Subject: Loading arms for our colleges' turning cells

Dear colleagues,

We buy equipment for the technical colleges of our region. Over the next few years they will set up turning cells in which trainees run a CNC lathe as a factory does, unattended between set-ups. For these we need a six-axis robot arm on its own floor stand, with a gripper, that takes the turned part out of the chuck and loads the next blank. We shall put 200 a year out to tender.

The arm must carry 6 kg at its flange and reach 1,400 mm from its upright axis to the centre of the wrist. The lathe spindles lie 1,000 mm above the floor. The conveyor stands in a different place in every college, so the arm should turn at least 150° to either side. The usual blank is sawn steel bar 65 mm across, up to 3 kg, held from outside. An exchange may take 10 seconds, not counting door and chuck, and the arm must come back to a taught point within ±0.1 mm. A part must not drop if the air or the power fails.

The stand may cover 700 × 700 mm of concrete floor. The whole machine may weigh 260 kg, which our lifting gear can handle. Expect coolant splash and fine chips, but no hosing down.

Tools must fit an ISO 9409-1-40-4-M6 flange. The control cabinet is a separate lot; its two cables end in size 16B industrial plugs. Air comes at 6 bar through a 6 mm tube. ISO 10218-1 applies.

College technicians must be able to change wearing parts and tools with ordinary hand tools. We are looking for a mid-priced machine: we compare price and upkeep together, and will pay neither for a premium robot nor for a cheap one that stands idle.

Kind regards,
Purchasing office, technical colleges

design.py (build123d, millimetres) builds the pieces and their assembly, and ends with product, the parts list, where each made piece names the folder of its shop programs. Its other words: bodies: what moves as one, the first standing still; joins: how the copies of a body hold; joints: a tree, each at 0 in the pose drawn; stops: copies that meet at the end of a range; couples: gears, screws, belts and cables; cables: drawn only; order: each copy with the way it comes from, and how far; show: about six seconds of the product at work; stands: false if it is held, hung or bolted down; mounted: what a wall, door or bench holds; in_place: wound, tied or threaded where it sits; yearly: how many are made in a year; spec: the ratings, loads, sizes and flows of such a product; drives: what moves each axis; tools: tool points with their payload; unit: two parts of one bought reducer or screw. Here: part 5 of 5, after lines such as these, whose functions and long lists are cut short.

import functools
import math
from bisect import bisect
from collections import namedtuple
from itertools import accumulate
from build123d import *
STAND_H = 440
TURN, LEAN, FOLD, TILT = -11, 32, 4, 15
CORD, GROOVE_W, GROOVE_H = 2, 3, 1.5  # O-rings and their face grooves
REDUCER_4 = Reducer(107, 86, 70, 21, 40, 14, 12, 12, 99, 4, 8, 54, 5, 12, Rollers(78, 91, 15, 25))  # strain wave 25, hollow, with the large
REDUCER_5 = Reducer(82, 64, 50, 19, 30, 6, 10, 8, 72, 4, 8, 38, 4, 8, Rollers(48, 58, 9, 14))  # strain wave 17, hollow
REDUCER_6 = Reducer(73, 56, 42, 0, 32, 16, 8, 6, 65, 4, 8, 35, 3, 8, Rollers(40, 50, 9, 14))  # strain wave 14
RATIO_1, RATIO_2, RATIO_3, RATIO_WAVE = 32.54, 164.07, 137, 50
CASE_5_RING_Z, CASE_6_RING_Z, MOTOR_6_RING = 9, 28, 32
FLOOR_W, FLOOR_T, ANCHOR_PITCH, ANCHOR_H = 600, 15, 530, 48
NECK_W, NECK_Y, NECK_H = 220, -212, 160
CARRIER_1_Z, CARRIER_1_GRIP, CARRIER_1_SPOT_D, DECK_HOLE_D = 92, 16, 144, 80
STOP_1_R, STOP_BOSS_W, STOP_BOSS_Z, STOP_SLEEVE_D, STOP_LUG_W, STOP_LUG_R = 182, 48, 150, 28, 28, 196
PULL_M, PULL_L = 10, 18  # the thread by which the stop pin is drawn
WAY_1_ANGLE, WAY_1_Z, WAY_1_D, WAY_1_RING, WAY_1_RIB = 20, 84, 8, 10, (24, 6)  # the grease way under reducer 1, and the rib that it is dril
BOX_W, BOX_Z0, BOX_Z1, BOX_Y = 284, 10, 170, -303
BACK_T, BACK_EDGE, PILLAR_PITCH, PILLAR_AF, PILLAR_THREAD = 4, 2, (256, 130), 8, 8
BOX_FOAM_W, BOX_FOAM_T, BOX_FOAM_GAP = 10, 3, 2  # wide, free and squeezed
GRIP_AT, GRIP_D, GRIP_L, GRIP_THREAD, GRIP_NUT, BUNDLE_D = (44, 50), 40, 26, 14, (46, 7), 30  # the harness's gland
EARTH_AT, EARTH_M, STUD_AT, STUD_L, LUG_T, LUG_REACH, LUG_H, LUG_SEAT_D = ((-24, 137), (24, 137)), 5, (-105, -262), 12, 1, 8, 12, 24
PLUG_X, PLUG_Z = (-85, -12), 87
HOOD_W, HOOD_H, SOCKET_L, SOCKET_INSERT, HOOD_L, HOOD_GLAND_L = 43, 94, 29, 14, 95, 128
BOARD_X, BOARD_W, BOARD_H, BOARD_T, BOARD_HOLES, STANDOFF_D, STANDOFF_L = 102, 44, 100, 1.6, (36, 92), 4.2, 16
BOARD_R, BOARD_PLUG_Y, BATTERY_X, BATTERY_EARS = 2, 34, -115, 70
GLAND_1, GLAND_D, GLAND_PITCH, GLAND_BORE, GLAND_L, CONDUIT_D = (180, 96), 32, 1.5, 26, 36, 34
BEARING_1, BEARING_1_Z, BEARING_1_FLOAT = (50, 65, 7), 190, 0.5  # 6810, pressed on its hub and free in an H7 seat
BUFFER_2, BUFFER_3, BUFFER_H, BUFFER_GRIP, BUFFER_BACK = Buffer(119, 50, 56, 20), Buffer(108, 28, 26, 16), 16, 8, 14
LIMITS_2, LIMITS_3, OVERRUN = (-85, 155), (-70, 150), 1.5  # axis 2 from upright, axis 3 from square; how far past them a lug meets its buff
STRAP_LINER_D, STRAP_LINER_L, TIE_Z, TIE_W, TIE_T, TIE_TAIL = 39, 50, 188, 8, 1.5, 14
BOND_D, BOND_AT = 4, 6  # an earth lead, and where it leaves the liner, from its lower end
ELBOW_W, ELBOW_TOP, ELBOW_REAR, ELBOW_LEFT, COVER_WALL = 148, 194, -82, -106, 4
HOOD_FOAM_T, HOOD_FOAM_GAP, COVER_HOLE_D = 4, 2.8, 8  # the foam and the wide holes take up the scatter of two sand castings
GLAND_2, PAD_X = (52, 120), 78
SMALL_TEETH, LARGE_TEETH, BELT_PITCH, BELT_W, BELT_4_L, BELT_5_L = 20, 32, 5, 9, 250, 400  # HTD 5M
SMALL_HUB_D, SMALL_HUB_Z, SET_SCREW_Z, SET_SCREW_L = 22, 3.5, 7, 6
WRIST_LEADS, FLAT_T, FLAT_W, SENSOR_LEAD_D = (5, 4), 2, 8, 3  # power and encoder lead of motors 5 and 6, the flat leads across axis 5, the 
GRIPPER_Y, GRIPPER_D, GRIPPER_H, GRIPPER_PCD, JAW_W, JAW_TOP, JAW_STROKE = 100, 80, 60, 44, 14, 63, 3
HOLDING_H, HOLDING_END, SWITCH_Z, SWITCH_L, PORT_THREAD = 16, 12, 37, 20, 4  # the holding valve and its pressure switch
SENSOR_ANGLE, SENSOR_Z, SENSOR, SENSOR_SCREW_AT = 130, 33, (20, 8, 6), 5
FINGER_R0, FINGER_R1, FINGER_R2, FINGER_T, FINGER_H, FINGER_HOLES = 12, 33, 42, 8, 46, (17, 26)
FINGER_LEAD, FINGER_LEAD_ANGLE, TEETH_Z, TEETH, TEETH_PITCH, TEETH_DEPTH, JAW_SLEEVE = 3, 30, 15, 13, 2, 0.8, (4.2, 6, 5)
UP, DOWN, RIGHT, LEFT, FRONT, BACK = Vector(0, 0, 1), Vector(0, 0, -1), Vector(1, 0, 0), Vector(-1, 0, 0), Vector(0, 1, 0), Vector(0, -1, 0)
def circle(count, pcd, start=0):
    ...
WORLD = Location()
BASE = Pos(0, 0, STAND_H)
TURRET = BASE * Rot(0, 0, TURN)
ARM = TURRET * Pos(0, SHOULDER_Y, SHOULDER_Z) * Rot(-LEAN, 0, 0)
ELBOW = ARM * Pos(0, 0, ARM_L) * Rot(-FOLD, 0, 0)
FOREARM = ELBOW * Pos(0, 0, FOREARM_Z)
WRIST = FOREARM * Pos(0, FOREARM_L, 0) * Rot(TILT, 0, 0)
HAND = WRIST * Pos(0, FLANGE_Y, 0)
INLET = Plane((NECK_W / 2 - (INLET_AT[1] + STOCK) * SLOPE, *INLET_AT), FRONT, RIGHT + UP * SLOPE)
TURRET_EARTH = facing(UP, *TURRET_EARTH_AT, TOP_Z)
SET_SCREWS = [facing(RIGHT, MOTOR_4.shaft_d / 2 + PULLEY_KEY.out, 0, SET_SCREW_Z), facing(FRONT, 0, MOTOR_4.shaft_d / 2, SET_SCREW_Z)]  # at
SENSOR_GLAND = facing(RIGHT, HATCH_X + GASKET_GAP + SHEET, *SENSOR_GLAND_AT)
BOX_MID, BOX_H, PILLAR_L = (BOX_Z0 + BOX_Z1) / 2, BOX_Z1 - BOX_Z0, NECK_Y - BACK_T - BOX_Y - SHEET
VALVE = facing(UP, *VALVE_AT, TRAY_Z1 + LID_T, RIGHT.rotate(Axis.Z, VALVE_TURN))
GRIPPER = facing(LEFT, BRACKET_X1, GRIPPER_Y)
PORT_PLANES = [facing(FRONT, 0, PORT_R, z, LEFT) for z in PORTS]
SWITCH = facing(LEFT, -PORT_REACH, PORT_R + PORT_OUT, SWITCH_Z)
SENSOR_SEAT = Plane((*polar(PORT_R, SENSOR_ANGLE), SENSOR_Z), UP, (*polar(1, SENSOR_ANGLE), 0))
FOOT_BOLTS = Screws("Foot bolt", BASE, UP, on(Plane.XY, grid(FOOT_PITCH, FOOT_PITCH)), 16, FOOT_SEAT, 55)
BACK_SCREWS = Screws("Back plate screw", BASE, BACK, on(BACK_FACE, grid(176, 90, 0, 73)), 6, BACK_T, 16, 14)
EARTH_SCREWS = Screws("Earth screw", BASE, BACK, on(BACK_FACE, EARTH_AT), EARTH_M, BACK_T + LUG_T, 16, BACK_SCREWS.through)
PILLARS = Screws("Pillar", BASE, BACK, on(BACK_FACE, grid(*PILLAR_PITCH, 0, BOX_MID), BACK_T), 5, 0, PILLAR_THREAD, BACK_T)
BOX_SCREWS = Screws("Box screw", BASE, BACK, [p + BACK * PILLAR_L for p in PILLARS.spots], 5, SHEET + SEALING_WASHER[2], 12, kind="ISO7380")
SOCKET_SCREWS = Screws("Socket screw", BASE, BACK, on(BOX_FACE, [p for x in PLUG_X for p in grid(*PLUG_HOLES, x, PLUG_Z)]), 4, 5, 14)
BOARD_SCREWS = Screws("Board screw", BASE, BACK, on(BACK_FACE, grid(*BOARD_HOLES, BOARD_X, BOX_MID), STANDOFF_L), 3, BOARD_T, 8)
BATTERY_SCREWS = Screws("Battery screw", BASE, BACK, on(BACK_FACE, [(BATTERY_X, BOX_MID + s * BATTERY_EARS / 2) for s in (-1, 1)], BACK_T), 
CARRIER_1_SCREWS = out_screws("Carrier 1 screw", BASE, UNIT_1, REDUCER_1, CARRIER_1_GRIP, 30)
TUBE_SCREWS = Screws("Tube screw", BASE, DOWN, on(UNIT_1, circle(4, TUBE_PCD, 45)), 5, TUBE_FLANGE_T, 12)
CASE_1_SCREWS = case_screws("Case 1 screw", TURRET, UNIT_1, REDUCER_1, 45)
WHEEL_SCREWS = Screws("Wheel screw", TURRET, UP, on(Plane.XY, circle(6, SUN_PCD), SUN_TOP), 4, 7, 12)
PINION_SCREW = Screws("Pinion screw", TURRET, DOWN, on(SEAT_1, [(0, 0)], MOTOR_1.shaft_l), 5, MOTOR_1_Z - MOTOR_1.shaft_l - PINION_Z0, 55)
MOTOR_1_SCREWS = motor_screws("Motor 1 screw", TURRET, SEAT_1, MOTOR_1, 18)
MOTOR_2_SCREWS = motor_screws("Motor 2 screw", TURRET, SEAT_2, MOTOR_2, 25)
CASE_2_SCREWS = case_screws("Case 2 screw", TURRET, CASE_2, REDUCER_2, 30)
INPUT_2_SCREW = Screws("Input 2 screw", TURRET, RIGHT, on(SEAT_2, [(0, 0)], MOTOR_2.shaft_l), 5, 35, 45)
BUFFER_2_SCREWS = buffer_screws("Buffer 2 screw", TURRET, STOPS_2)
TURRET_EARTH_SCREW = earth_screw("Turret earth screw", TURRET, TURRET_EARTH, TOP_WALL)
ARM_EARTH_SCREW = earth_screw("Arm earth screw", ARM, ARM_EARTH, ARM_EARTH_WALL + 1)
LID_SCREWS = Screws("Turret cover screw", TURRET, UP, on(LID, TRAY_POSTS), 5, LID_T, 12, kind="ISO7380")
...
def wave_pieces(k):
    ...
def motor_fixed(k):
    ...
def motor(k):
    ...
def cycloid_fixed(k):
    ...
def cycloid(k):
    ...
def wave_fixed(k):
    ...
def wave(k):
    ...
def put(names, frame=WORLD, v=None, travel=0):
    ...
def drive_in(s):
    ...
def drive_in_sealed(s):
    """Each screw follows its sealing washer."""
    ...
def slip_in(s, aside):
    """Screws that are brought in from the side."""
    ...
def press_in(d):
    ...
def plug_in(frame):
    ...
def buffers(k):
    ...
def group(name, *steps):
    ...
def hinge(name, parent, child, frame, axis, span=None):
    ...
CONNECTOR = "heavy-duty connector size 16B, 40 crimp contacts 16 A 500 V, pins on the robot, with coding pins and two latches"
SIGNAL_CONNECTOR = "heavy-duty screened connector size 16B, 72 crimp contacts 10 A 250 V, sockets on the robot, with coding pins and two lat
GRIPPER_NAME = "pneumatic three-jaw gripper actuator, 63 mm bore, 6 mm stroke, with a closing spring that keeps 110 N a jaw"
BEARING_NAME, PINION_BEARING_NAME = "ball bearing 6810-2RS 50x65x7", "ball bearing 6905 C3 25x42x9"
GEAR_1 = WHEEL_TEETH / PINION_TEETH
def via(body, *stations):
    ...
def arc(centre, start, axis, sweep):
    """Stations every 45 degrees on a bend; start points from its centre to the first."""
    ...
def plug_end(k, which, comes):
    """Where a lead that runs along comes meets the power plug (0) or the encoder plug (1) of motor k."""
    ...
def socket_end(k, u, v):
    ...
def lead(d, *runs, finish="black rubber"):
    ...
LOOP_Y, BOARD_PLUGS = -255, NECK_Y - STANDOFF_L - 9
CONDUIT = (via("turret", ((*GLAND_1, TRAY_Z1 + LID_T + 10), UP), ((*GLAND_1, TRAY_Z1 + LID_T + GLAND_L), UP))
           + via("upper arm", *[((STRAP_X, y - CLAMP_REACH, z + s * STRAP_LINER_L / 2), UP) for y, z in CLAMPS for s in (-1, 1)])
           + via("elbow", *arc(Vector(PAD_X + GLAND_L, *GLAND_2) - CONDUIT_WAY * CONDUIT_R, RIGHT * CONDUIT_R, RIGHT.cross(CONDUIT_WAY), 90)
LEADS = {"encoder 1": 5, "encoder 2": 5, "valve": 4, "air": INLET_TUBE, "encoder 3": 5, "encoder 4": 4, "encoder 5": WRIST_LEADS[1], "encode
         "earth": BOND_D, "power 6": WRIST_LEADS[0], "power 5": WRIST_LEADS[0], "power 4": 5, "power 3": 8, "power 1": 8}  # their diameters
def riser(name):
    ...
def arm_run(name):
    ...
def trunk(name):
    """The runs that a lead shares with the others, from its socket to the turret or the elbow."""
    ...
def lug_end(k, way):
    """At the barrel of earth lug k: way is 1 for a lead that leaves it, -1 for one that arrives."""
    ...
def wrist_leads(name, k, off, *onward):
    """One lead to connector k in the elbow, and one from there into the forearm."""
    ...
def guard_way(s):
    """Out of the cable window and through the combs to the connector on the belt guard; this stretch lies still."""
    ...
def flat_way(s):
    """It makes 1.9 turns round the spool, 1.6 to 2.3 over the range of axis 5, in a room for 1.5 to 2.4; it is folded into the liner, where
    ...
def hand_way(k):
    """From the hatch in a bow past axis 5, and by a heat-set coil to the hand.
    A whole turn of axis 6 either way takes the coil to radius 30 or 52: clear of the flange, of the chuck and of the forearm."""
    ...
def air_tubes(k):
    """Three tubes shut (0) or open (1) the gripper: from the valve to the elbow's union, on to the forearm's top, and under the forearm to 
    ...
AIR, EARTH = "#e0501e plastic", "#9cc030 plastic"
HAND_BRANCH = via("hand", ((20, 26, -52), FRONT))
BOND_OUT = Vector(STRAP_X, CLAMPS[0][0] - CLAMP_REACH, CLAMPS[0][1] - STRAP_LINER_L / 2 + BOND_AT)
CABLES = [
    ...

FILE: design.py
    *wrist_leads("encoder 6", 1, 5, guard_way(-1)),
    lead(FLAT_T, flat_way(1), via("wrist", ((-22.5, -22, 15), UP)), plug_end(6, 0, RIGHT)),
    lead(FLAT_T, flat_way(-1), via("wrist", ((-24.5, -32, 0), BACK), ((-24.5, -48, 15), UP)), plug_end(6, 1, RIGHT)),
    *wrist_leads("hand", 1, -5, via("forearm", *[(SENSOR_GLAND.offset(h).origin, RIGHT) for h in (-8, 10)], ((74, 494, 15), FRONT)), hand_way(2), HAND_BRANCH,
                 via("hand", (GRIPPER.from_local_coords(SWITCH.offset(SWITCH_L).origin), FRONT))),
    lead(SENSOR_LEAD_D, HAND_BRANCH, via("hand", ((16, 52, -38), (-0.3, 1, 0.5)), (GRIPPER.from_local_coords(SENSOR_SEAT.from_local_coords((-SENSOR[0] / 2, 0, SENSOR[2] / 2))), LEFT))),
    *[lead(LEADS[name], start, via("turret", ((66, 6 * k + 4, 245), RIGHT), ((116 - 8 * k, -36, 250), BACK), ((96 - 8 * k, -120, 246), (-0.3, -1, 0)), (VALVE.origin + Vector(6 * k - 3, -3, 0), UP)), finish=finish)
      for k, (name, start, finish) in enumerate((("air", via("base", *[(INLET.offset(h).origin, -INLET.z_dir) for h in (2, -12)], ((52, -140, 24), FRONT)) + riser("air")[4:], AIR), ("valve", trunk("valve"), "black rubber")))],
    *air_tubes(0),
    *air_tubes(1),
    lead(CONDUIT_D, CONDUIT, finish="black plastic"),
    lead(3, via("base", ((BATTERY_X, NECK_Y - 22, BOX_MID + 15), BACK), ((BATTERY_X + 8, -246, 135), UP), ((-60, -236, 160), RIGHT), ((60, -238, 160), RIGHT), ((BOARD_X - 6, -252, 142), DOWN), ((BOARD_X, BOARD_PLUGS, BOX_MID + BOARD_PLUG_Y), FRONT))),
    lead(4, via("base", ((BOARD_X, BOARD_PLUGS, BOX_MID - BOARD_PLUG_Y), BACK), ((BOARD_X, -270, 90), UP), ((70, -282, 125), LEFT), ((18, -276, 90), DOWN), ((PLUG_X[1], BOX_Y + SOCKET_INSERT, PLUG_Z - 34), BACK))),
    # The incoming earth hangs in a loop of 300 mm, so that it is the last lead to come taut when the box is drawn off.
    lead(LEADS["earth"], socket_end(0, 0, 34), via("base", ((-70, -274, 121), RIGHT), ((-50, -274, 100), DOWN), *arc((-50, -251, 50), BACK * 23, RIGHT, 180), ((-50, -236, 108), (0, -0.3, 1)), ((-31, -242, 135), RIGHT)),
         lug_end(0, -1), finish=EARTH),
    lead(LEADS["earth"], socket_end(0, -8, -36), lug_end(2, -1), finish=EARTH),
    lead(LEADS["earth"], lug_end(1, 1), riser("earth")[1:], arm_run("earth"), via("elbow", ((40, GLAND_2[0] - 1, 114), LEFT)), lug_end(5, -1), finish=EARTH),
    lead(BOND_D, lug_end(3, 1), via("turret", ((146, 72, 244), DOWN)), arm_run("bond")[3:5],
         via("upper arm", *arc(BOND_OUT + Vector(0, 15, -13), BACK * 13, LEFT, 90), *arc(BOND_OUT + Vector(0, 21, -13), UP * 13, LEFT, 90)), lug_end(4, -1), finish=EARTH),
    *[lead(32, via("base", ((x, BOX_Y - HOOD_GLAND_L, PLUG_Z), BACK), ((x, -584, 24), (0, -1, -0.4 - 0.2 * k)), ((x - 14 * k, -690, 8 - 56 * k), (0, -1, -0.1 - 0.4 * k)), ((x + 80, -1150, 16 - STAND_H), (0.3, -1, 0))), finish="black plastic")
      for k, x in enumerate(PLUG_X)],
]

product = {
    "name": "Six-axis CNC loading robot arm",
    "yearly": 200,
    "pieces": {
        "Floor plate": made("floor_plate", STEEL, "#4a4644 paint"),
        "Column": made("column", STEEL, BLACK),
        "Top plate": made("top_plate", STEEL, "#3a3634 paint"),
        "Base": made("base", IRON, YELLOW),
        "Back plate": made("back_plate", STEEL, YELLOW),
        "Junction box": made("junction_box", STEEL, YELLOW),
        "Box end": made("box_end", STEEL, YELLOW),
        "Battery board": made("battery_board", "FR4", "green"),
        "Cable tube": made("cable_tube", "steel C45", "blackened steel"),
        "Turret": made("turret", IRON, YELLOW),
        "Turret cover": made("turret_cover", SHEET_STEEL, YELLOW),
        "Centre wheel": made("centre_wheel", GEAR_STEEL, "steel"),
        "Pinion": made("pinion", GEAR_STEEL, "steel"),
        "Upper arm": made("upper_arm", IRON, YELLOW),
        "Hub cover": made("hub_cover", SHEET_STEEL, YELLOW),
        "Head cover": made("head_cover", SHEET_STEEL, YELLOW),
        "Clamp plate": made("clamp_plate", STEEL, YELLOW),
        "Strap": made("strap", SHEET_STEEL, BLACK),
        "Elbow housing": made("elbow_housing", ALU, YELLOW),
        "Elbow cover": made("elbow_cover", ALU, YELLOW),
        "Large pulley": made("large_pulley", BAR_ALU, "aluminium"),
        "Motor plate": made("motor_plate", STEEL, "zinc steel"),
        "Forearm flange": made("forearm_flange", "steel C45", YELLOW),
        "Forearm liner": made("forearm_liner", "acetal (POM)", "white plastic"),
        "Forearm": made("forearm", ALU, YELLOW),
        "Belt guard": made("belt_guard", "PA12", "white plastic"),
        "Side cover": made("side_cover", ALU, YELLOW),
        "Side gasket": made("side_gasket", "rubber NBR", "black rubber"),
        "Hatch": made("hatch", SHEET_STEEL, YELLOW),
        "Hatch gasket": made("hatch_gasket", "rubber NBR", "black rubber"),
        "Wrist body": made("wrist_body", ALU, YELLOW),
        "Wrist liner": made("wrist_liner", "acetal (POM)", "white plastic"),
        "Tool flange": made("tool_flange", "steel C45", "blackened steel"),
        "Gripper bracket": made("gripper_bracket", BAR_ALU, "aluminium"),
        "Finger": made("finger", "steel C45", "blackened steel"),
        "Tube liner": made("tube_liner", "acetal (POM)", "white plastic"),
        "Lead spool": made("lead_spool", "acetal (POM)", "white plastic"),
        **{name: piece for k in SERVOS for name, piece in servo_pieces(k).items()},
        **{name: piece for k in CYCLOIDS for name, piece in cycloid_pieces(k).items()},
        **{name: piece for k in WAVES for name, piece in wave_pieces(k).items()},
        **{s.name: {"bought": f"{s.kind} M{s.size}x{s.length}", "finish": YELLOW if s in (BOX_SCREWS, LID_SCREWS) else "blackened steel"} for s in SCREWS},
        **{d.name: {"bought": f"ISO2338 {d.d}x{d.length}"} for d in DOWELS},
        "Floor anchor": bought("expansion anchor M16x150", 75, "zinc steel", threads=[thread(16, (0, 0, ANCHOR_H), (0, 0, 0), True)]),
        "Anchor washer": {"bought": "ISO7089 M16"},
        "Anchor nut": {"bought": "ISO4032 M16"},
        "Foot nut": {"bought": "ISO4032 M16"},
        "Socket nut": {"bought": f"ISO10511 M{SOCKET_SCREWS.size}"},
        "Earth stud": {"bought": f"STUD M{EARTH_M}x{STUD_L}"},
        "Earth nut": {"bought": f"ISO10511 M{EARTH_M}"},
        "Earth lug": bought("toothed ring terminal M5 for 2.5 mm2", 1, "zinc steel", "copper"),
        "Standoff": {"bought": f"STANDOFF M3x{STANDOFF_L}"},
        "Wrist connector nut": {"bought": f"ISO10511 M{WRIST_PLUG_SCREWS.size}"},
        **{name: {"bought": f"ISO4026 M3x{SET_SCREW_L}"} for name in ("Pulley set screw", "Spool set screw")},
        "Stop pin": bought(f"unhardened dowel pin ISO 8733 {STOP_PIN.d} m6 x {STOP_PIN.length}, with an M{PULL_M} pulling thread", 188),
        "Grease O ring": {"bought": f"ORING {WAY_1_RING}x{CORD}"},
        **{name: bought("screw plug DIN 906 M10x1", 4, "blackened steel", threads=[thread(PLUG_M, (0, 0, 0), (0, 0, -PLUG_L), True, PLUG_PITCH)]) for name in ("Grease plug", "Neck plug")},
        "Case 5 O ring": {"bought": f"ORING {rim_ring(REDUCER_5.flange_d)}x{CORD}"},
        "Case 6 O ring": {"bought": f"ORING {rim_ring(REDUCER_6.body_d)}x{CORD}"},
        "Motor 6 O ring": {"bought": f"ORING {MOTOR_6_RING}x{CORD}"},
        "Pillar": bought(f"hexagon spacer M5, {PILLAR_L} long, stud and thread", 34, "zinc steel", threads=[thread(5, (0, 0, 0), (0, 0, -PILLAR_THREAD), True), *tapped_at([(0, 0)], 5, PILLAR_L, PILLAR_L - BOX_SCREWS.thread)]),
        "Sealing washer": bought("steel sealing washer with a bonded lip, 5.3x12x1.5", 1, YELLOW),
        "Box gasket": bought(f"self-adhesive closed-cell EPDM foam strip, {BOX_FOAM_W} wide and {BOX_FOAM_T} thick", 4, YELLOW, "foam"),
        "Elbow gasket": bought(f"self-adhesive closed-cell EPDM foam strip, {COVER_WALL} wide and {HOOD_FOAM_T} thick", 3, YELLOW, "foam"),
        "Battery": bought("lithium battery pack 3.6 V 5.4 Ah in a plastic case with two ears, with protection and lead", 50, "black plastic", "ABS"),
        "Socket": bought(CONNECTOR, 190, "#9a9ca2 paint", "aluminium"),
        "Hood": bought(CONNECTOR, 300, "#9a9ca2 paint", "aluminium"),
        "Latch": bought(CONNECTOR, 25, "zinc steel"),
        "Signal socket": bought(SIGNAL_CONNECTOR, 190, "#9a9ca2 paint", "aluminium"),
        "Signal hood": bought(SIGNAL_CONNECTOR, 300, "#9a9ca2 paint", "aluminium"),
        "Signal latch": bought(SIGNAL_CONNECTOR, 25, "zinc steel"),
        "Wheel bearing inner ring": bought(BEARING_NAME, 26),
        "Wheel bearing outer ring": bought(BEARING_NAME, 26),
        "Pinion bearing inner ring": bought(PINION_BEARING_NAME, 18),
        "Pinion bearing outer ring": bought(PINION_BEARING_NAME, 24),
        "Tube seal": bought("shaft seal 40x52x7 FKM", 12, "black rubber", "rubber FKM"),
        "Forearm seal": bought("shaft seal 90x110x10 FKM", 48, "black rubber", "rubber FKM"),
        "Stop sleeve": bought(f"polyurethane sleeve 95 Shore A, {STOP_PIN.d}x{STOP_SLEEVE_D}x{STOP_PIN.length // 2}", 15, "black plastic", "TPU"),
        **{f"Buffer {k}{part}": bought(f"buffer rail of polyurethane 95 Shore A, {b.t} high and {BUFFER_H} wide, bonded on a {BUFFER_BACK} mm steel back, {b.w} long", *look)
           for k, b, block, back in ((2, BUFFER_2, 53, 82), (3, BUFFER_3, 14, 43)) for part, look in (("", (block, "#c8c0b0 plastic", "TPU")), (" back", (back, "zinc steel")))},
        "Valve": bought("5/2 double-solenoid air valve 24 V 2 W that stays put without power, ports underneath", 90, "#b8a898 paint", "aluminium"),
        "Conduit fitting": bought("swivelling conduit fitting M32x1.5 for 34 mm conduit, with strain relief for the leads", 40, "black plastic", "PA6", [thread(GLAND_D, (0, 0, 0), (0, 0, -11), True, GLAND_PITCH)]),
        "Conduit nut": bought("lock nut M32x1.5", 20, "brass", "brass", [thread(GLAND_D, (0, 0, 0), (0, 0, 6), pitch=GLAND_PITCH)]),
        "Strap liner": bought(f"slit rubber sleeve {CONDUIT_D}x{STRAP_LINER_D}x{STRAP_LINER_L}", 17, "black rubber", "rubber NBR"),
        "Cable tie": bought(f"cable tie {TIE_W} mm", 3, "black plastic", "PA6"),
        "Harness gland": bought("split cable gland M40x1.5 with multi-hole insert", 45, "black plastic", "PA6", [thread(GRIP_D, (0, 0, 0), (0, 0, -GRIP_THREAD), True, GLAND_PITCH)]),
        "Harness gland nut": bought("split lock nut M40x1.5", 8, "black plastic", "PA6", [thread(GRIP_D, (0, 0, 0), (0, 0, GRIP_NUT[1]), pitch=GLAND_PITCH)]),
        "Harness bush": bought("split multi-hole cable grommet for a 36 mm hole", 8, "black rubber", "rubber NBR"),
        "Lead stopper": bought("split flat-cable grommet for an 11 mm hole", 1, "black rubber", "rubber NBR"),
        "Elbow connector": bought("keyed latching power connector, 12 crimp contacts 9 A 600 V", 16, "black plastic", "PA6"),
        "Encoder connector": bought("keyed screened signal connector, 20 crimp contacts 2 A 60 V", 16, "#9a9ca2 plastic", "PA6"),
        "Air union": bought("screw-on twin push-in union for 4 mm air tube", 14, "black plastic", "PA6"),
        "Wrist connector": bought("keyed latching hybrid connector, 6 contacts 5 A 600 V and 7 screened signal contacts", 9, "black plastic", "PA6"),
        "Hatch gland": bought("cable gland M8x1 for a 3 mm lead", 5, "chrome", "brass", [thread(8, (0, 0, 0), (0, 0, -6), True, 1)]),
        "Hatch gland nut": bought("lock nut M8x1", 1.5, "chrome", "brass", [thread(8, (0, 0, 0), (0, 0, 3), pitch=1)]),
        "Tube clip": bought("screw-on clip for two 4 mm air tubes and a 3 mm lead", 2, "black plastic", "PA6"),
        "Air inlet": bought("bulkhead push-in fitting M10x1 for 6 mm air tube", 14, "chrome", "brass", [thread(PLUG_M, (0, 0, 0), (0, 0, -7), True, PLUG_PITCH)]),
        "Holding valve": bought("double pilot-operated check valve for grippers, push-in 4 mm, with a gauge port", 45, "aluminium", "aluminium", [thread(5, SWITCH.origin, SWITCH.offset(-PORT_THREAD - 1).origin)]),
        "Hollow screw": bought("hollow screw M5 with its sealing rings", 3, "chrome", "brass", [thread(5, (0, 0, 2), (0, 0, -PORT_THREAD), True)]),
        "Pressure switch": bought("miniature air pressure switch M5, 24 V 10 mA, set to 4.5 bar", 8, "chrome", "brass", [thread(5, (0, 0, 0), (0, 0, -PORT_THREAD), True)]),
        "Jaw sensor": bought("magnetic piston sensor 24 V 15 mA with two teachable outputs", 4, "black plastic", "PA6"),
        "Air fitting": bought("bulkhead push-in union M8 for 4 mm air tube", 8, "chrome", "brass", [thread(8, (0, 0, 0), (0, 0, -7), True)]),
        "Small pulley": bought("timing pulley HTD 5M 20 teeth, 8 mm bore with a 3 mm keyway DIN 6885", 26, "aluminium", "aluminium",
                               [thread(3, screw.offset(0.2).origin, screw.z_dir * SMALL_HUB_D / 2 + UP * SET_SCREW_Z) for screw in SET_SCREWS]),
        "Belt 4": bought(f"timing belt HTD {BELT_4_L}-5M-{BELT_W}", 9, "black rubber", "rubber CR"),
        "Belt 5": bought(f"timing belt HTD {BELT_5_L}-5M-{BELT_W}", 14, "black rubber", "rubber CR"),
        "Gripper": bought(GRIPPER_NAME, 800, "aluminium", "aluminium", tapped_at(circle(3, GRIPPER_PCD, 60), 5, 0, 11) + [thread(5, p.origin, p.origin - p.z_dir * 6) for p in PORT_PLANES]
                          + [thread(SENSOR_SCREW.size, p, p - SENSOR_SCREW.way * SENSOR_SCREW.thread) for p in SENSOR_SCREW.spots]),
        "Jaw": bought(GRIPPER_NAME, 35, threads=tapped_at([(r, 0) for r in FINGER_HOLES], 4, JAW_TOP - JAW_SLEEVE[2] / 2, JAW_TOP - FINGER_SCREWS.thread)),
        "Jaw sleeve": bought("centring sleeve 4.2x6x5", 0.5),
    },
    "bodies": {
        "base": ["Floor plate-1"],
        "turret": [*ones("Turret", "Case 1 O ring", "Case 2 O ring", "Motor 1 O ring", "Motor 2 O ring", "Wheel bearing outer ring", "Pinion bearing outer ring", "Tube seal", "Harness bush", "Turret cover", "Valve"),
                   *ones("Conduit fitting", "Conduit nut"), "Earth lug-4", *cycloid_fixed(1), *cycloid_fixed(2), *motor_fixed(1), *motor_fixed(2), *buffers(2), *many("Grease plug", 2, 3),
                   *copies(CASE_1_SCREWS, CASE_2_SCREWS, MOTOR_1_SCREWS, MOTOR_2_SCREWS, BUFFER_2_SCREWS, TURRET_EARTH_SCREW, LID_SCREWS, VALVE_SCREWS)],
        "upper arm": [*ones("Upper arm", "Carrier 2", "Carrier 3", "Carrier 2 O ring", "Carrier 3 O ring", "Hub cover", "Head cover", "Cable tie"), "Earth lug-5", *many("Clamp plate", 1, 2), *many("Strap", 1, 2),
                      *many("Strap liner", 1, 2), *many("Grease plug", 4, 5), *copies(CARRIER_2_SCREWS, CARRIER_3_SCREWS, DOWEL_2, DOWEL_3, HUB_SCREWS, HEAD_SCREWS, CLAMP_SCREWS, STRAP_SCREWS, ARM_EARTH_SCREW)],
        "elbow": [*ones("Elbow housing", "Elbow cover", "Elbow gasket", "Case 3 O ring", "Motor 3 O ring", "Motor plate", "Belt 4", "Forearm seal", "Elbow connector", "Encoder connector", "Air union"), "Conduit fitting-2", "Earth lug-6",
                  *buffers(3), "Grease plug-6", *many("Sealing washer", 5, 6, 7, 8), *cycloid_fixed(3), *wave_fixed(4), *motor_fixed(3), *motor_fixed(4),
                  *copies(CASE_3_SCREWS, MOTOR_3_SCREWS, BUFFER_3_SCREWS, CASE_4_SCREWS, MOTOR_4_SCREWS, PLATE_4_SCREWS, REAR_SCREW, CHIN_SCREW, SIDE_SCREWS, COUPLER_SCREWS, ELBOW_EARTH_SCREW)],
        "forearm": [*ones("Forearm", "Forearm flange", "Forearm liner", "Flexspline 4", "Case 5 O ring", "Belt 5", "Belt guard", "Side cover", "Side gasket", "Hatch", "Hatch gasket", "Tube clip"), "Motor plate-2",
                    *ones("Wrist connector", "Hatch gland", "Hatch gland nut"), *many("Wrist connector nut", 1, 2), *copies(WRIST_PLUG_SCREWS), *many("Air fitting", 1, 2), *wave_fixed(5), *motor_fixed(5),
                    *copies(OUTPUT_4_SCREWS, DOWEL_4, ROOT_SCREWS, ROOT_DOWEL, CASE_5_SCREWS, MOTOR_5_SCREWS, PLATE_5_SCREWS, BELT_GUARD_SCREWS, SIDE_COVER_SCREWS, HATCH_SCREWS, CLIP_5_SCREW)],
        "wrist": [*ones("Wrist body", "Wrist liner", "Lead spool", "Spool set screw", "Lead stopper", "Flexspline 5", "Case 6 O ring", "Motor 6 O ring"), "Tube clip-2", *wave_fixed(6), *motor_fixed(6),
                  *copies(OUTPUT_5_SCREWS, DOWEL_5, CASE_6_SCREWS, MOTOR_6_SCREWS, CLIP_6_SCREW, LINER_SCREW)],
        "hand": [*ones("Tool flange", "Flexspline 6", "Gripper bracket", "Gripper", "Holding valve", "Pressure switch", "Jaw sensor"), *many("Hollow screw", 1, 2),
                 *copies(OUTPUT_6_SCREWS, DOWEL_6, TOOL_SCREWS, TOOL_DOWEL, GRIPPER_SCREWS, GRIPPER_DOWELS, SENSOR_SCREW)],
        "double gear": [*ones("Sun gear", "Centre wheel", "Wheel bearing inner ring"), *copies(WHEEL_SCREWS)],

        "rotor 1": [*ones("Rotor 1", "Pinion", "Pinion bearing inner ring"), *copies(PINION_SCREW)],
        "rotor 2": [*ones("Rotor 2", "Input gear 2"), *copies(INPUT_2_SCREW)],
        "rotor 3": [*ones("Rotor 3", "Input gear 3"), *copies(INPUT_3_SCREW)],
        "wave 4": [*ones("Wave generator 4", "Large pulley"), *copies(PULLEY_4_SCREWS)],
        "rotor 4": [*ones("Rotor 4", "Small pulley"), *many("Pulley set screw", 1, 2)],
        "wave 5": ["Wave generator 5-1", "Large pulley-2", *copies(PULLEY_5_SCREWS)],
        "rotor 5": ["Rotor 5-1", "Small pulley-2", *many("Pulley set screw", 3, 4)],
        "rotor 6": [*ones("Rotor 6", "Wave generator 6"), *copies(INPUT_6_SCREW)],
        **{f"jaw {k}": [f"Jaw-{k}", f"Finger-{k}", *many("Finger screw", 2 * k - 1, 2 * k), *many("Jaw sleeve", 2 * k - 1, 2 * k)] for k in (1, 2, 3)},
    },
    "joins": [
        ["Column-1", "Floor plate-1", "weld"], ["Top plate-1", "Column-1", "weld"],
        *[[name, "Junction box-1", "weld"] for name in many("Box end", 1, 2)],
        ["Box gasket-1", "Back plate-1", "glue"], ["Elbow gasket-1", "Elbow cover-1", "glue"],
        ["Stop pin-1", "Base-1", "press"], ["Stop sleeve-1", "Stop pin-1", "press"], ["Cable tie-1", "Strap liner-1", "tie"],
        *[[f"Strap liner-{k}", f"Strap-{k}", "clamp"] for k in (1, 2)],
        *[[name, "Back plate-1", "press"] for name in many("Standoff", 1, 2, 3, 4)],
        *[[name, "Top plate-1", "press"] for name in copies(FOOT_DOWELS)],
        *[[f"Carrier {k} dowel-1", f"Carrier {k}-1", "press"] for k in CYCLOIDS],
        ["Output 4 dowel-1", "Forearm flange-1", "press"], *[[f"Output {k} dowel-1", f"Flexspline {k}-1", "press"] for k in (5, 6)],
        ["Tool dowel-1", "Gripper bracket-1", "press"], *[[name, "Gripper-1", "press"] for name in copies(GRIPPER_DOWELS)],
        ["Forearm dowel-1", "Forearm flange-1", "press"], ["Pinion bearing inner ring-1", "Pinion-1", "press"],
        ["Earth stud-1", "Junction box-1", "press"], ["Wheel bearing inner ring-1", "Centre wheel-1", "press"],
        ["Tube seal-1", "Turret-1", "press"], ["Forearm seal-1", "Elbow housing-1", "press"],
        ["Harness bush-1", "Turret-1", "press"], ["Tube liner-1", "Cable tube-1", "press"], ["Lead stopper-1", "Wrist liner-1", "press"],
        ["Forearm liner-1", "Forearm flange-1", "snap"], ["Wrist liner-1", "Wrist body-1", "snap"],
    ],
    "joints": [
        hinge("axis 1", "base", "turret", R1, UP, [-170 - TURN, 170 - TURN]),
        hinge("axis 2", "turret", "upper arm", R2, UP, [limit - LEAN for limit in LIMITS_2]),
        hinge("axis 3", "upper arm", "elbow", R3, DOWN, [limit + FOLD for limit in LIMITS_3]),
        hinge("axis 4", "elbow", "forearm", R4, DOWN, [-210, 210]),
        hinge("axis 5", "forearm", "wrist", R5, DOWN, [-130 - TILT, 130 - TILT]),
        hinge("axis 6", "wrist", "hand", R6, DOWN, [-360, 360]),  # as far as the coiled air tubes let it
        hinge("double gear", "turret", "double gear", R1 * Pos(0, 0, BEARING_1_Z - CARRIER_1_Z), UP),
        *[hinge(f"rotor {k}", parent, f"rotor {k}", MOTORS[k][1], UP) for k, parent in enumerate(("turret", "turret", "elbow", "elbow", "forearm", "wrist"), 1)],
        hinge("wave 4", "elbow", "wave 4", R4 * Pos(0, 0, REDUCER_4.length), DOWN),
        hinge("wave 5", "forearm", "wave 5", R5 * Pos(0, 0, REDUCER_5.length), UP),
        *[{"name": f"jaw {k}", "type": "slide", "on": "hand", "moves": f"jaw {k}", "at": spot(at, 20, 0, GRIPPER_H - 13), "axis": way(at, RIGHT), "range": [-JAW_STROKE, JAW_STROKE]} for k, at in enumerate(JAWS, 1)],
    ],
    "stops": [{"joint": f"jaw {k}", "at": end, "between": [f"Jaw-{k}", "Gripper-1"]} for k in (1, 2, 3) for end in (-JAW_STROKE, JAW_STROKE)],
    "couples": [
        {"follows": "double gear", "drive": "axis 1", "ratio": -RATIO_1, "between": ["Sun gear-1", "Carrier 1-1"], "unit": True},
        {"follows": "rotor 1", "drive": "double gear", "ratio": GEAR_1, "between": ["Pinion-1", "Centre wheel-1"]},
        {"follows": "rotor 2", "drive": "axis 2", "ratio": -RATIO_2, "between": ["Input gear 2-1", "Carrier 2-1"], "unit": True},
        {"follows": "rotor 3", "drive": "axis 3", "ratio": -RATIO_3, "between": ["Input gear 3-1", "Carrier 3-1"], "unit": True},
        {"follows": "wave 4", "drive": "axis 4", "ratio": -RATIO_WAVE, "between": ["Wave generator 4-1", "Flexspline 4-1"], "unit": True},
        {"follows": "rotor 4", "drive": "wave 4", "between": ["Small pulley-1", "Large pulley-1"], "belt": "Belt 4-1"},
        {"follows": "wave 5", "drive": "axis 5", "ratio": RATIO_WAVE, "between": ["Wave generator 5-1", "Flexspline 5-1"], "unit": True},
        {"follows": "rotor 5", "drive": "wave 5", "between": ["Small pulley-2", "Large pulley-2"], "belt": "Belt 5-1"},
        {"follows": "rotor 6", "drive": "axis 6", "ratio": -RATIO_WAVE, "between": ["Wave generator 6-1", "Flexspline 6-1"], "unit": True},
    ],
    # Each rating is the lesser of the motor's torque through its gearing at 80% and the reducer's own.
    "drives": [
        *[{"joint": f"axis {k}", "by": ones(f"Stator {k}", f"Rotor {k}"), "rated": rated, "peak": peak, "speed": speed, "brake": True}
          for k, (rated, peak, speed) in enumerate(((289, 865, 140), (412, 1029, 160), (245, 612, 170), (30, 92, 450), (20, 44, 375), (7, 23, 550)), 1)],
        *[{"joint": f"jaw {k}", "by": ["Gripper-1", f"Jaw-{k}"], "rated": 400, "peak": 400, "speed": 60} for k in (1, 2, 3)],  # one piston at 6 bar moves all three jaws; each is listed with its share
    ],
    # The hand weighs 1.6 kg and is rated for parts to 3 kg, gripped from outside: its serrated fingers (friction 0.25) hold 300 N, against 112 N in the fastest lift and 147 N in an emergency stop.
    # If the supply fails or a tube is cut, the holding valve keeps those 300 N and the pressure switch stops the arm; when the air has leaked away, the spring holds 82 N against 29 N of weight.
    "tools": [{"on": "Tool flange-1", "at": spot(HAND, 0, 0, 0), "payload_kg": 6}],
    # The cabinet (380 V, 4 kVA, left out) holds six servo drives on a 310 V link, a 24 V 6 A supply, the brake relays and the stop relay.
    # Power plug, 33 of 40 pins of 16 A: drive k to motor k by lead "power k", with its earth and its 24 V brake pair, which a relay switches:
    #   motor 1 and 3: 4 A, 12 A peak, 1 mm2, brake 0.5 A; motor 2: 6 A, 18 A peak for 3 s on two pins a phase, 1.5 mm2, brake 0.8 A; motors 4 to 6: 1.2 A, 3.6 A peak, 0.25 mm2, brake 0.3 A.
    #   Its earth pin is wired to the base and to the box's stud. Earth leads of 2.5 mm2 join the base to the elbow, and the turret, which motors 1 and 2 earth, to the upper arm, both inside the conduit;
    #   the 0.5 mm2 earths of motors 4 to 6 start at the elbow's lug and bond forearm and wrist: 0.07 ohm from plug to wrist.
    # Signal plug, of the other gender and coded: 5 V 0.15 A and an RS-485 pair from drive k to encoder k by lead "encoder k"; two 24 V 0.1 A outputs, open and shut, to the gripper's valve;
    #   24 V, 0 V and three inputs (pressure, open, gripped) by lead "hand", which forks to the pressure switch and the jaw sensor.
    # Battery 3.6 V, 0.3 mA: through the battery board to the back-up pins of the signal plug, and on in the six encoder leads.
    # Leads 3 and 4 run unbroken to their motors. All seven lines through axis 4 part at the two connectors and the air union in the elbow, so that belt 4 comes off.
    # The leads of motor 6 part again on the belt guard: with the flat ones unplugged, guard and belt 5 lift off over the spool. Each flat lead is 2 x 8, with its six cores side by side.
    # The harness is drawn in with its contacts crimped on; they are clicked into the plugs' housings afterwards.
    # The conduit is a polyurethane one that is sold for 45 mm of radius in motion; at the ends of axes 2 and 3 it bends to 60.
    # The stop buttons and the gate or light curtain of the cell's fence open the two-channel stop relay, which stops the drives, takes their torque off and lets the brakes close;
    #   in teach mode, at 250 mm/s, the pendant's enabling switch stands in for the gate. The lathe's door lies inside the fence and is not in that chain, but a permissive:
    #   the arm may enter only on "door open" and "spindle at rest", the door shuts and the spindle starts only on "arm clear", and the chuck lets go only on "gripped".
    # The cabinet also watches axes 2 and 3 together and opens the stop relay while the arm can still brake clear of the floor and the stand.
    "cables": CABLES,
    # Every screw goes in with medium threadlocker, but for the earths and those that have a lock nut.
    # The foot bolts are held while their nuts are driven from below; the forearm's screws are driven along their flutes with a long ball-end bit.
    "order": [
        put("Floor plate-1"), put("Column-1", WORLD, UP, 30), put("Top plate-1", WORLD, UP, 30), put(copies(FOOT_DOWELS), BASE, UP, 30),
        *[put(many(name, 1, 2, 3, 4), WORLD, UP, ANCHOR_H) for name in ("Floor anchor", "Anchor washer", "Anchor nut")],
        group("foot",
              put("Base-1"), press_in(STOP_PIN), put("Stop sleeve-1", BASE, UP, 50), put("Neck plug-1", BASE, UP, 15), put("Air inlet-1", BASE, INLET.z_dir, 15),
              *plug_in(BASE), put("Grease O ring-1", BASE, UP, 90),
              group("turret",
                    put("Turret-1"), put("Tube seal-1", TURRET, DOWN, 80), put("Harness bush-1", TURRET, UP, 45),
                    group("reducer 1", put([*cycloid(1), "Sun gear-1"]), put("Centre wheel-1", TURRET, UP, 20), drive_in(WHEEL_SCREWS), put("Case 1 O ring-1", TURRET, UP, 70),
                          put(ones("Wheel bearing outer ring", "Wheel bearing inner ring"), TURRET, UP, 15), press_in(DOWEL_1)),
                    put("@reducer 1", TURRET, DOWN, 70), drive_in(CASE_1_SCREWS),
                    group("tube", put("Cable tube-1"), put("Tube O ring-1", TURRET, UP, 125), put("Tube liner-1", TURRET, UP, 130)), put("@tube", TURRET, DOWN, 130), drive_in(TUBE_SCREWS)),
              put("@turret", BASE, UP, 110), drive_in(CARRIER_1_SCREWS)),
        put("@foot", BASE, UP, 30), *slip_in(FOOT_BOLTS, lambda p: Vector(p.X, p.Y).normalized() * 120), put(many("Foot nut", 1, 2, 3, 4), BASE, DOWN, 30),
        put("Motor 1 O ring-1", TURRET, UP, 10),
        group("pinion", put("Pinion-1"), put(ones("Pinion bearing outer ring", "Pinion bearing inner ring"), TURRET, DOWN, 45)),
        group("drive 1", put(motor(1)), put("@pinion", TURRET, DOWN, 40), drive_in(PINION_SCREW)), put("@drive 1", TURRET, UP, 100), drive_in(MOTOR_1_SCREWS),
        *plug_in(TURRET),
        group("reducer 2", put(cycloid(2)), put("Case 2 O ring-1", TURRET, LEFT, 70), press_in(DOWEL_2)),
        put("@reducer 2", TURRET, RIGHT, 100), drive_in(CASE_2_SCREWS), put("Motor 2 O ring-1", TURRET, LEFT, 20),
        group("drive 2", put(motor(2)), put("Input gear 2-1", TURRET, RIGHT, 60), drive_in(INPUT_2_SCREW)), put("@drive 2", TURRET, LEFT, 110), drive_in(MOTOR_2_SCREWS),
        *[put(buffers(2)[k::2], TURRET, RIGHT, 20) for k in (0, 1)], drive_in(BUFFER_2_SCREWS), put("Earth lug-4", TURRET, TURRET_EARTH.z_dir, 15), drive_in(TURRET_EARTH_SCREW),
        group("tray cover", put("Turret cover-1"), put("Conduit fitting-1", TURRET, UP, 20), put("Conduit nut-1", TURRET, DOWN, 15), put("Valve-1", TURRET, UP, 10), drive_in(VALVE_SCREWS)),
        {"put": ["@tray cover"], "path": [way(TURRET, UP * 12), way(TURRET, BACK * 50)]}, drive_in(LID_SCREWS),
        group("upper arm", put("Upper arm-1"), put(ones("Carrier 2 O ring", "Carrier 3 O ring"), ARM, LEFT, 25), put("Earth lug-5", ARM, RIGHT, 15), drive_in(ARM_EARTH_SCREW), *plug_in(ARM)),
        put("@upper arm", ARM, RIGHT, 25), drive_in(CARRIER_2_SCREWS), put("Hub cover-1", ARM, RIGHT, 20), drive_in(HUB_SCREWS),
        group("elbow",
              put("Elbow housing-1"), put("Earth lug-6", ELBOW, LEFT, 15), drive_in(ELBOW_EARTH_SCREW), put(ones("Elbow connector", "Encoder connector", "Air union"), ELBOW, LEFT, 15), drive_in(COUPLER_SCREWS),
              group("reducer 4", put(wave(4)), put("Large pulley-1", ELBOW, BACK, 10), drive_in(PULLEY_4_SCREWS)), put("@reducer 4", ELBOW, FRONT, 75), drive_in(CASE_4_SCREWS),
              put("Forearm seal-1", ELBOW, FRONT, 15),
              group("drive 4", put(motor(4)), put("Motor plate-1", ELBOW, FRONT, 30), drive_in(MOTOR_4_SCREWS), put("Small pulley-1", ELBOW, FRONT, 25), put("Pulley set screw-1", M4, RIGHT, 12),
                    put("Pulley set screw-2", M4, FRONT, 12)),
              put("@drive 4", ELBOW, BACK, 30), {"put": ["Belt 4-1"], "in_place": "wound"}, drive_in(PLATE_4_SCREWS),
              group("reducer 3", put(cycloid(3)), put("Case 3 O ring-1", ELBOW, LEFT, 60), press_in(DOWEL_3)),
              put("@reducer 3", ELBOW, RIGHT, 90), drive_in(CASE_3_SCREWS), put("Motor 3 O ring-1", ELBOW, LEFT, 20),
              group("drive 3", put(motor(3)), put("Input gear 3-1", ELBOW, RIGHT, 40), drive_in(INPUT_3_SCREW)), put("@drive 3", ELBOW, LEFT, 100), drive_in(MOTOR_3_SCREWS),
              *[put(buffers(3)[k::2], ELBOW, RIGHT, 20) for k in (0, 1)], drive_in(BUFFER_3_SCREWS), put("Conduit fitting-2", ELBOW, RIGHT, 20),
              *plug_in(ELBOW),
              group("forearm flange", put("Forearm flange-1"), press_in(DOWEL_4), press_in(ROOT_DOWEL)),
              put("@forearm flange", FOREARM, FRONT, 30), drive_in(OUTPUT_4_SCREWS), put("Forearm liner-1", FOREARM, FRONT, 85)),
        put("@elbow", ARM, LEFT, 25), drive_in(CARRIER_3_SCREWS), put("Head cover-1", ARM, RIGHT, 20), drive_in(HEAD_SCREWS),
        put("Forearm-1", FOREARM, FRONT, 15), *slip_in(ROOT_SCREWS, lambda p: Vector(p.X, 0, p.Z).normalized() * 40),
        group("wrist",
              put("Wrist body-1"),
              group("reducer 5", put(wave(5)), put("Case 5 O ring-1", FOREARM, RIGHT, 15), put("Large pulley-2", FOREARM, LEFT, 10), drive_in(PULLEY_5_SCREWS), press_in(DOWEL_5)),
              put("@reducer 5", WRIST, LEFT, 15), drive_in(OUTPUT_5_SCREWS), put("Wrist liner-1", WRIST, RIGHT, 70), drive_in(LINER_SCREW), put("Lead stopper-1", WRIST, RIGHT, 15),
              group("drive 6", put(motor(6)), put("Motor 6 O ring-1", WRIST, FRONT, 30)), put("@drive 6", WRIST, BACK, 30), drive_in(MOTOR_6_SCREWS),
              put("Wave generator 6-1", WRIST, FRONT, 25), drive_in(INPUT_6_SCREW),
              group("reducer 6", put([*wave_fixed(6), "Flexspline 6-1"]), put("Case 6 O ring-1", WRIST, BACK, 10), press_in(DOWEL_6)), put("@reducer 6", WRIST, FRONT, 25), drive_in(CASE_6_SCREWS),
              put("Tool flange-1", HAND, FRONT, 15), drive_in(OUTPUT_6_SCREWS), put("Tube clip-2", WRIST, RIGHT, 10), drive_in(CLIP_6_SCREW)),
        put("@wrist", FOREARM, RIGHT, 50), drive_in(CASE_5_SCREWS),
        group("drive 5", put(motor(5)), put("Motor plate-2", FOREARM, LEFT, 30), drive_in(MOTOR_5_SCREWS), put("Small pulley-2", FOREARM, LEFT, 25), put("Pulley set screw-3", M5, RIGHT, 12),
              put("Pulley set screw-4", M5, FRONT, 12)),
        put("@drive 5", FOREARM, LEFT, 120), {"put": ["Belt 5-1"], "in_place": "wound"}, drive_in(PLATE_5_SCREWS),
        put("Lead spool-1", WRIST, LEFT, 15), put("Spool set screw-1", WRIST, DOWN, 30),
        group("guard", put("Belt guard-1"), put("Wrist connector-1", FOREARM, LEFT, 10), drive_in(WRIST_PLUG_SCREWS), put(many("Wrist connector nut", 1, 2), FOREARM, RIGHT, 10)),
        put("@guard", FOREARM, LEFT, 40), put(copies(BELT_GUARD_SCREWS), FOREARM, LEFT, 40), put(many("Air fitting", 1, 2), FOREARM, UP, 15),
        put("Side gasket-1", FOREARM, LEFT, 25), put("Side cover-1", FOREARM, LEFT, 25), drive_in(SIDE_COVER_SCREWS),
        group("hatch", put("Hatch-1"), put("Hatch gland-1", FOREARM, RIGHT, 10), put("Hatch gland nut-1", FOREARM, LEFT, 10)),
        put("Hatch gasket-1", FOREARM, RIGHT, 10), put("@hatch", FOREARM, RIGHT, 10), drive_in(HATCH_SCREWS), put("Tube clip-1", FOREARM, RIGHT, 10), drive_in(CLIP_5_SCREW),
        group("hood", put("Elbow cover-1"), put("Elbow gasket-1", ELBOW, RIGHT + FRONT, 20)),
        put("@hood", ELBOW, LEFT, 170), *drive_in_sealed(REAR_SCREW), *drive_in_sealed(CHIN_SCREW), *drive_in_sealed(SIDE_SCREWS),
        put(many("Clamp plate", 1, 2), ARM, RIGHT, 10), drive_in(CLAMP_SCREWS), put(many("Strap liner", 1, 2), ARM, RIGHT, 10), put(many("Strap", 1, 2), ARM, RIGHT, 45), drive_in(STRAP_SCREWS),
        {"put": ["Cable tie-1"], "in_place": "tied"},
        group("back plate", put("Back plate-1"), put(many("Standoff", 1, 2, 3, 4), BASE, FRONT, 20), put("Box gasket-1", BASE, BACK, 20), put("Harness gland-1", BASE, FRONT, 20), put("Harness gland nut-1", BASE, BACK, 15)),
        put("@back plate", BASE, BACK, 35), drive_in(BACK_SCREWS), put(many("Earth lug", 1, 2), BASE, BACK, 15), drive_in(EARTH_SCREWS),
        put("Battery board-1", BASE, BACK, 30), drive_in(BOARD_SCREWS), put("Battery-1", BASE, BACK, 30), drive_in(BATTERY_SCREWS), drive_in(PILLARS),
        group("box", put("Junction box-1"), put("Box end-1", BASE, LEFT, 10), put("Box end-2", BASE, RIGHT, 10), put("Earth stud-1", BASE, DOWN, 15), put("Earth lug-3", BASE, UP, 15), put("Earth nut-1", BASE, UP, 15),
              put([*ones("Socket", "Hood"), *many("Latch", 1, 2)], BASE, BACK, 25), put([*ones("Signal socket", "Signal hood"), *many("Signal latch", 1, 2)], BASE, BACK, 25),
              drive_in(SOCKET_SCREWS), put(many("Socket nut", *range(1, 9)), BASE, FRONT, 12)),
        put("@box", BASE, BACK, 95), *drive_in_sealed(BOX_SCREWS),
        group("hand",
              put("Gripper bracket-1"), press_in(TOOL_DOWEL), group("gripper", put(["Gripper-1", *many("Jaw", 1, 2, 3)]), press_in(GRIPPER_DOWELS)), put("@gripper", HAND, LEFT, 60), drive_in(GRIPPER_SCREWS),
              put(many("Jaw sleeve", *range(1, 7)), HAND, LEFT, 10), put(many("Finger", 1, 2, 3), HAND, LEFT, 10), drive_in(FINGER_SCREWS),
              put("Jaw sensor-1", SENSOR_SCREW.frame, SENSOR_SCREW.way, 10), drive_in(SENSOR_SCREW),
              put("Holding valve-1", HAND, DOWN, 10), put(many("Hollow screw", 1, 2), HAND, DOWN, 25), put("Pressure switch-1", HAND, BACK, 10)),
        put("@hand", HAND, FRONT, 15), *slip_in(TOOL_SCREWS, lambda p: UP * math.copysign(40, p.Z)),
    ],
    "show": [
        {"move": {f"jaw {k}": -JAW_STROKE for k in (1, 2, 3)}, "seconds": 0.4},
        {"move": {"axis 1": -4, "axis 2": -45, "axis 3": -35, "axis 5": 5}, "seconds": 1.1},
        {"move": {"axis 1": -90, "axis 2": -25, "axis 3": -10, "axis 4": 40, "axis 5": -30, "axis 6": -90}, "seconds": 1.3},
        {"move": {"axis 2": 5, "axis 3": 5, "axis 4": 0, "axis 5": 17}, "seconds": 0.8},
        {"move": {f"jaw {k}": JAW_STROKE for k in (1, 2, 3)}, "seconds": 0.3},
        {"move": {f"jaw {k}": -JAW_STROKE for k in (1, 2, 3)}, "seconds": 0.3},
        {"move": {"axis 1": -4, "axis 2": -45, "axis 3": -35, "axis 4": -30, "axis 5": 5, "axis 6": 0}, "seconds": 1.4},
        {"move": {f"axis {k}": 0 for k in range(1, 7)}, "seconds": 1.0},
        {"move": {f"jaw {k}": JAW_STROKE for k in (1, 2, 3)}, "seconds": 0.4},
    ],
    "stands": False,
    "mounted": ["Floor plate-1", *many("Floor anchor", 1, 2, 3, 4)],
    "spec": {"grams": 231000, "mates": [["Tool flange-1", "PCD 40"]]},
}
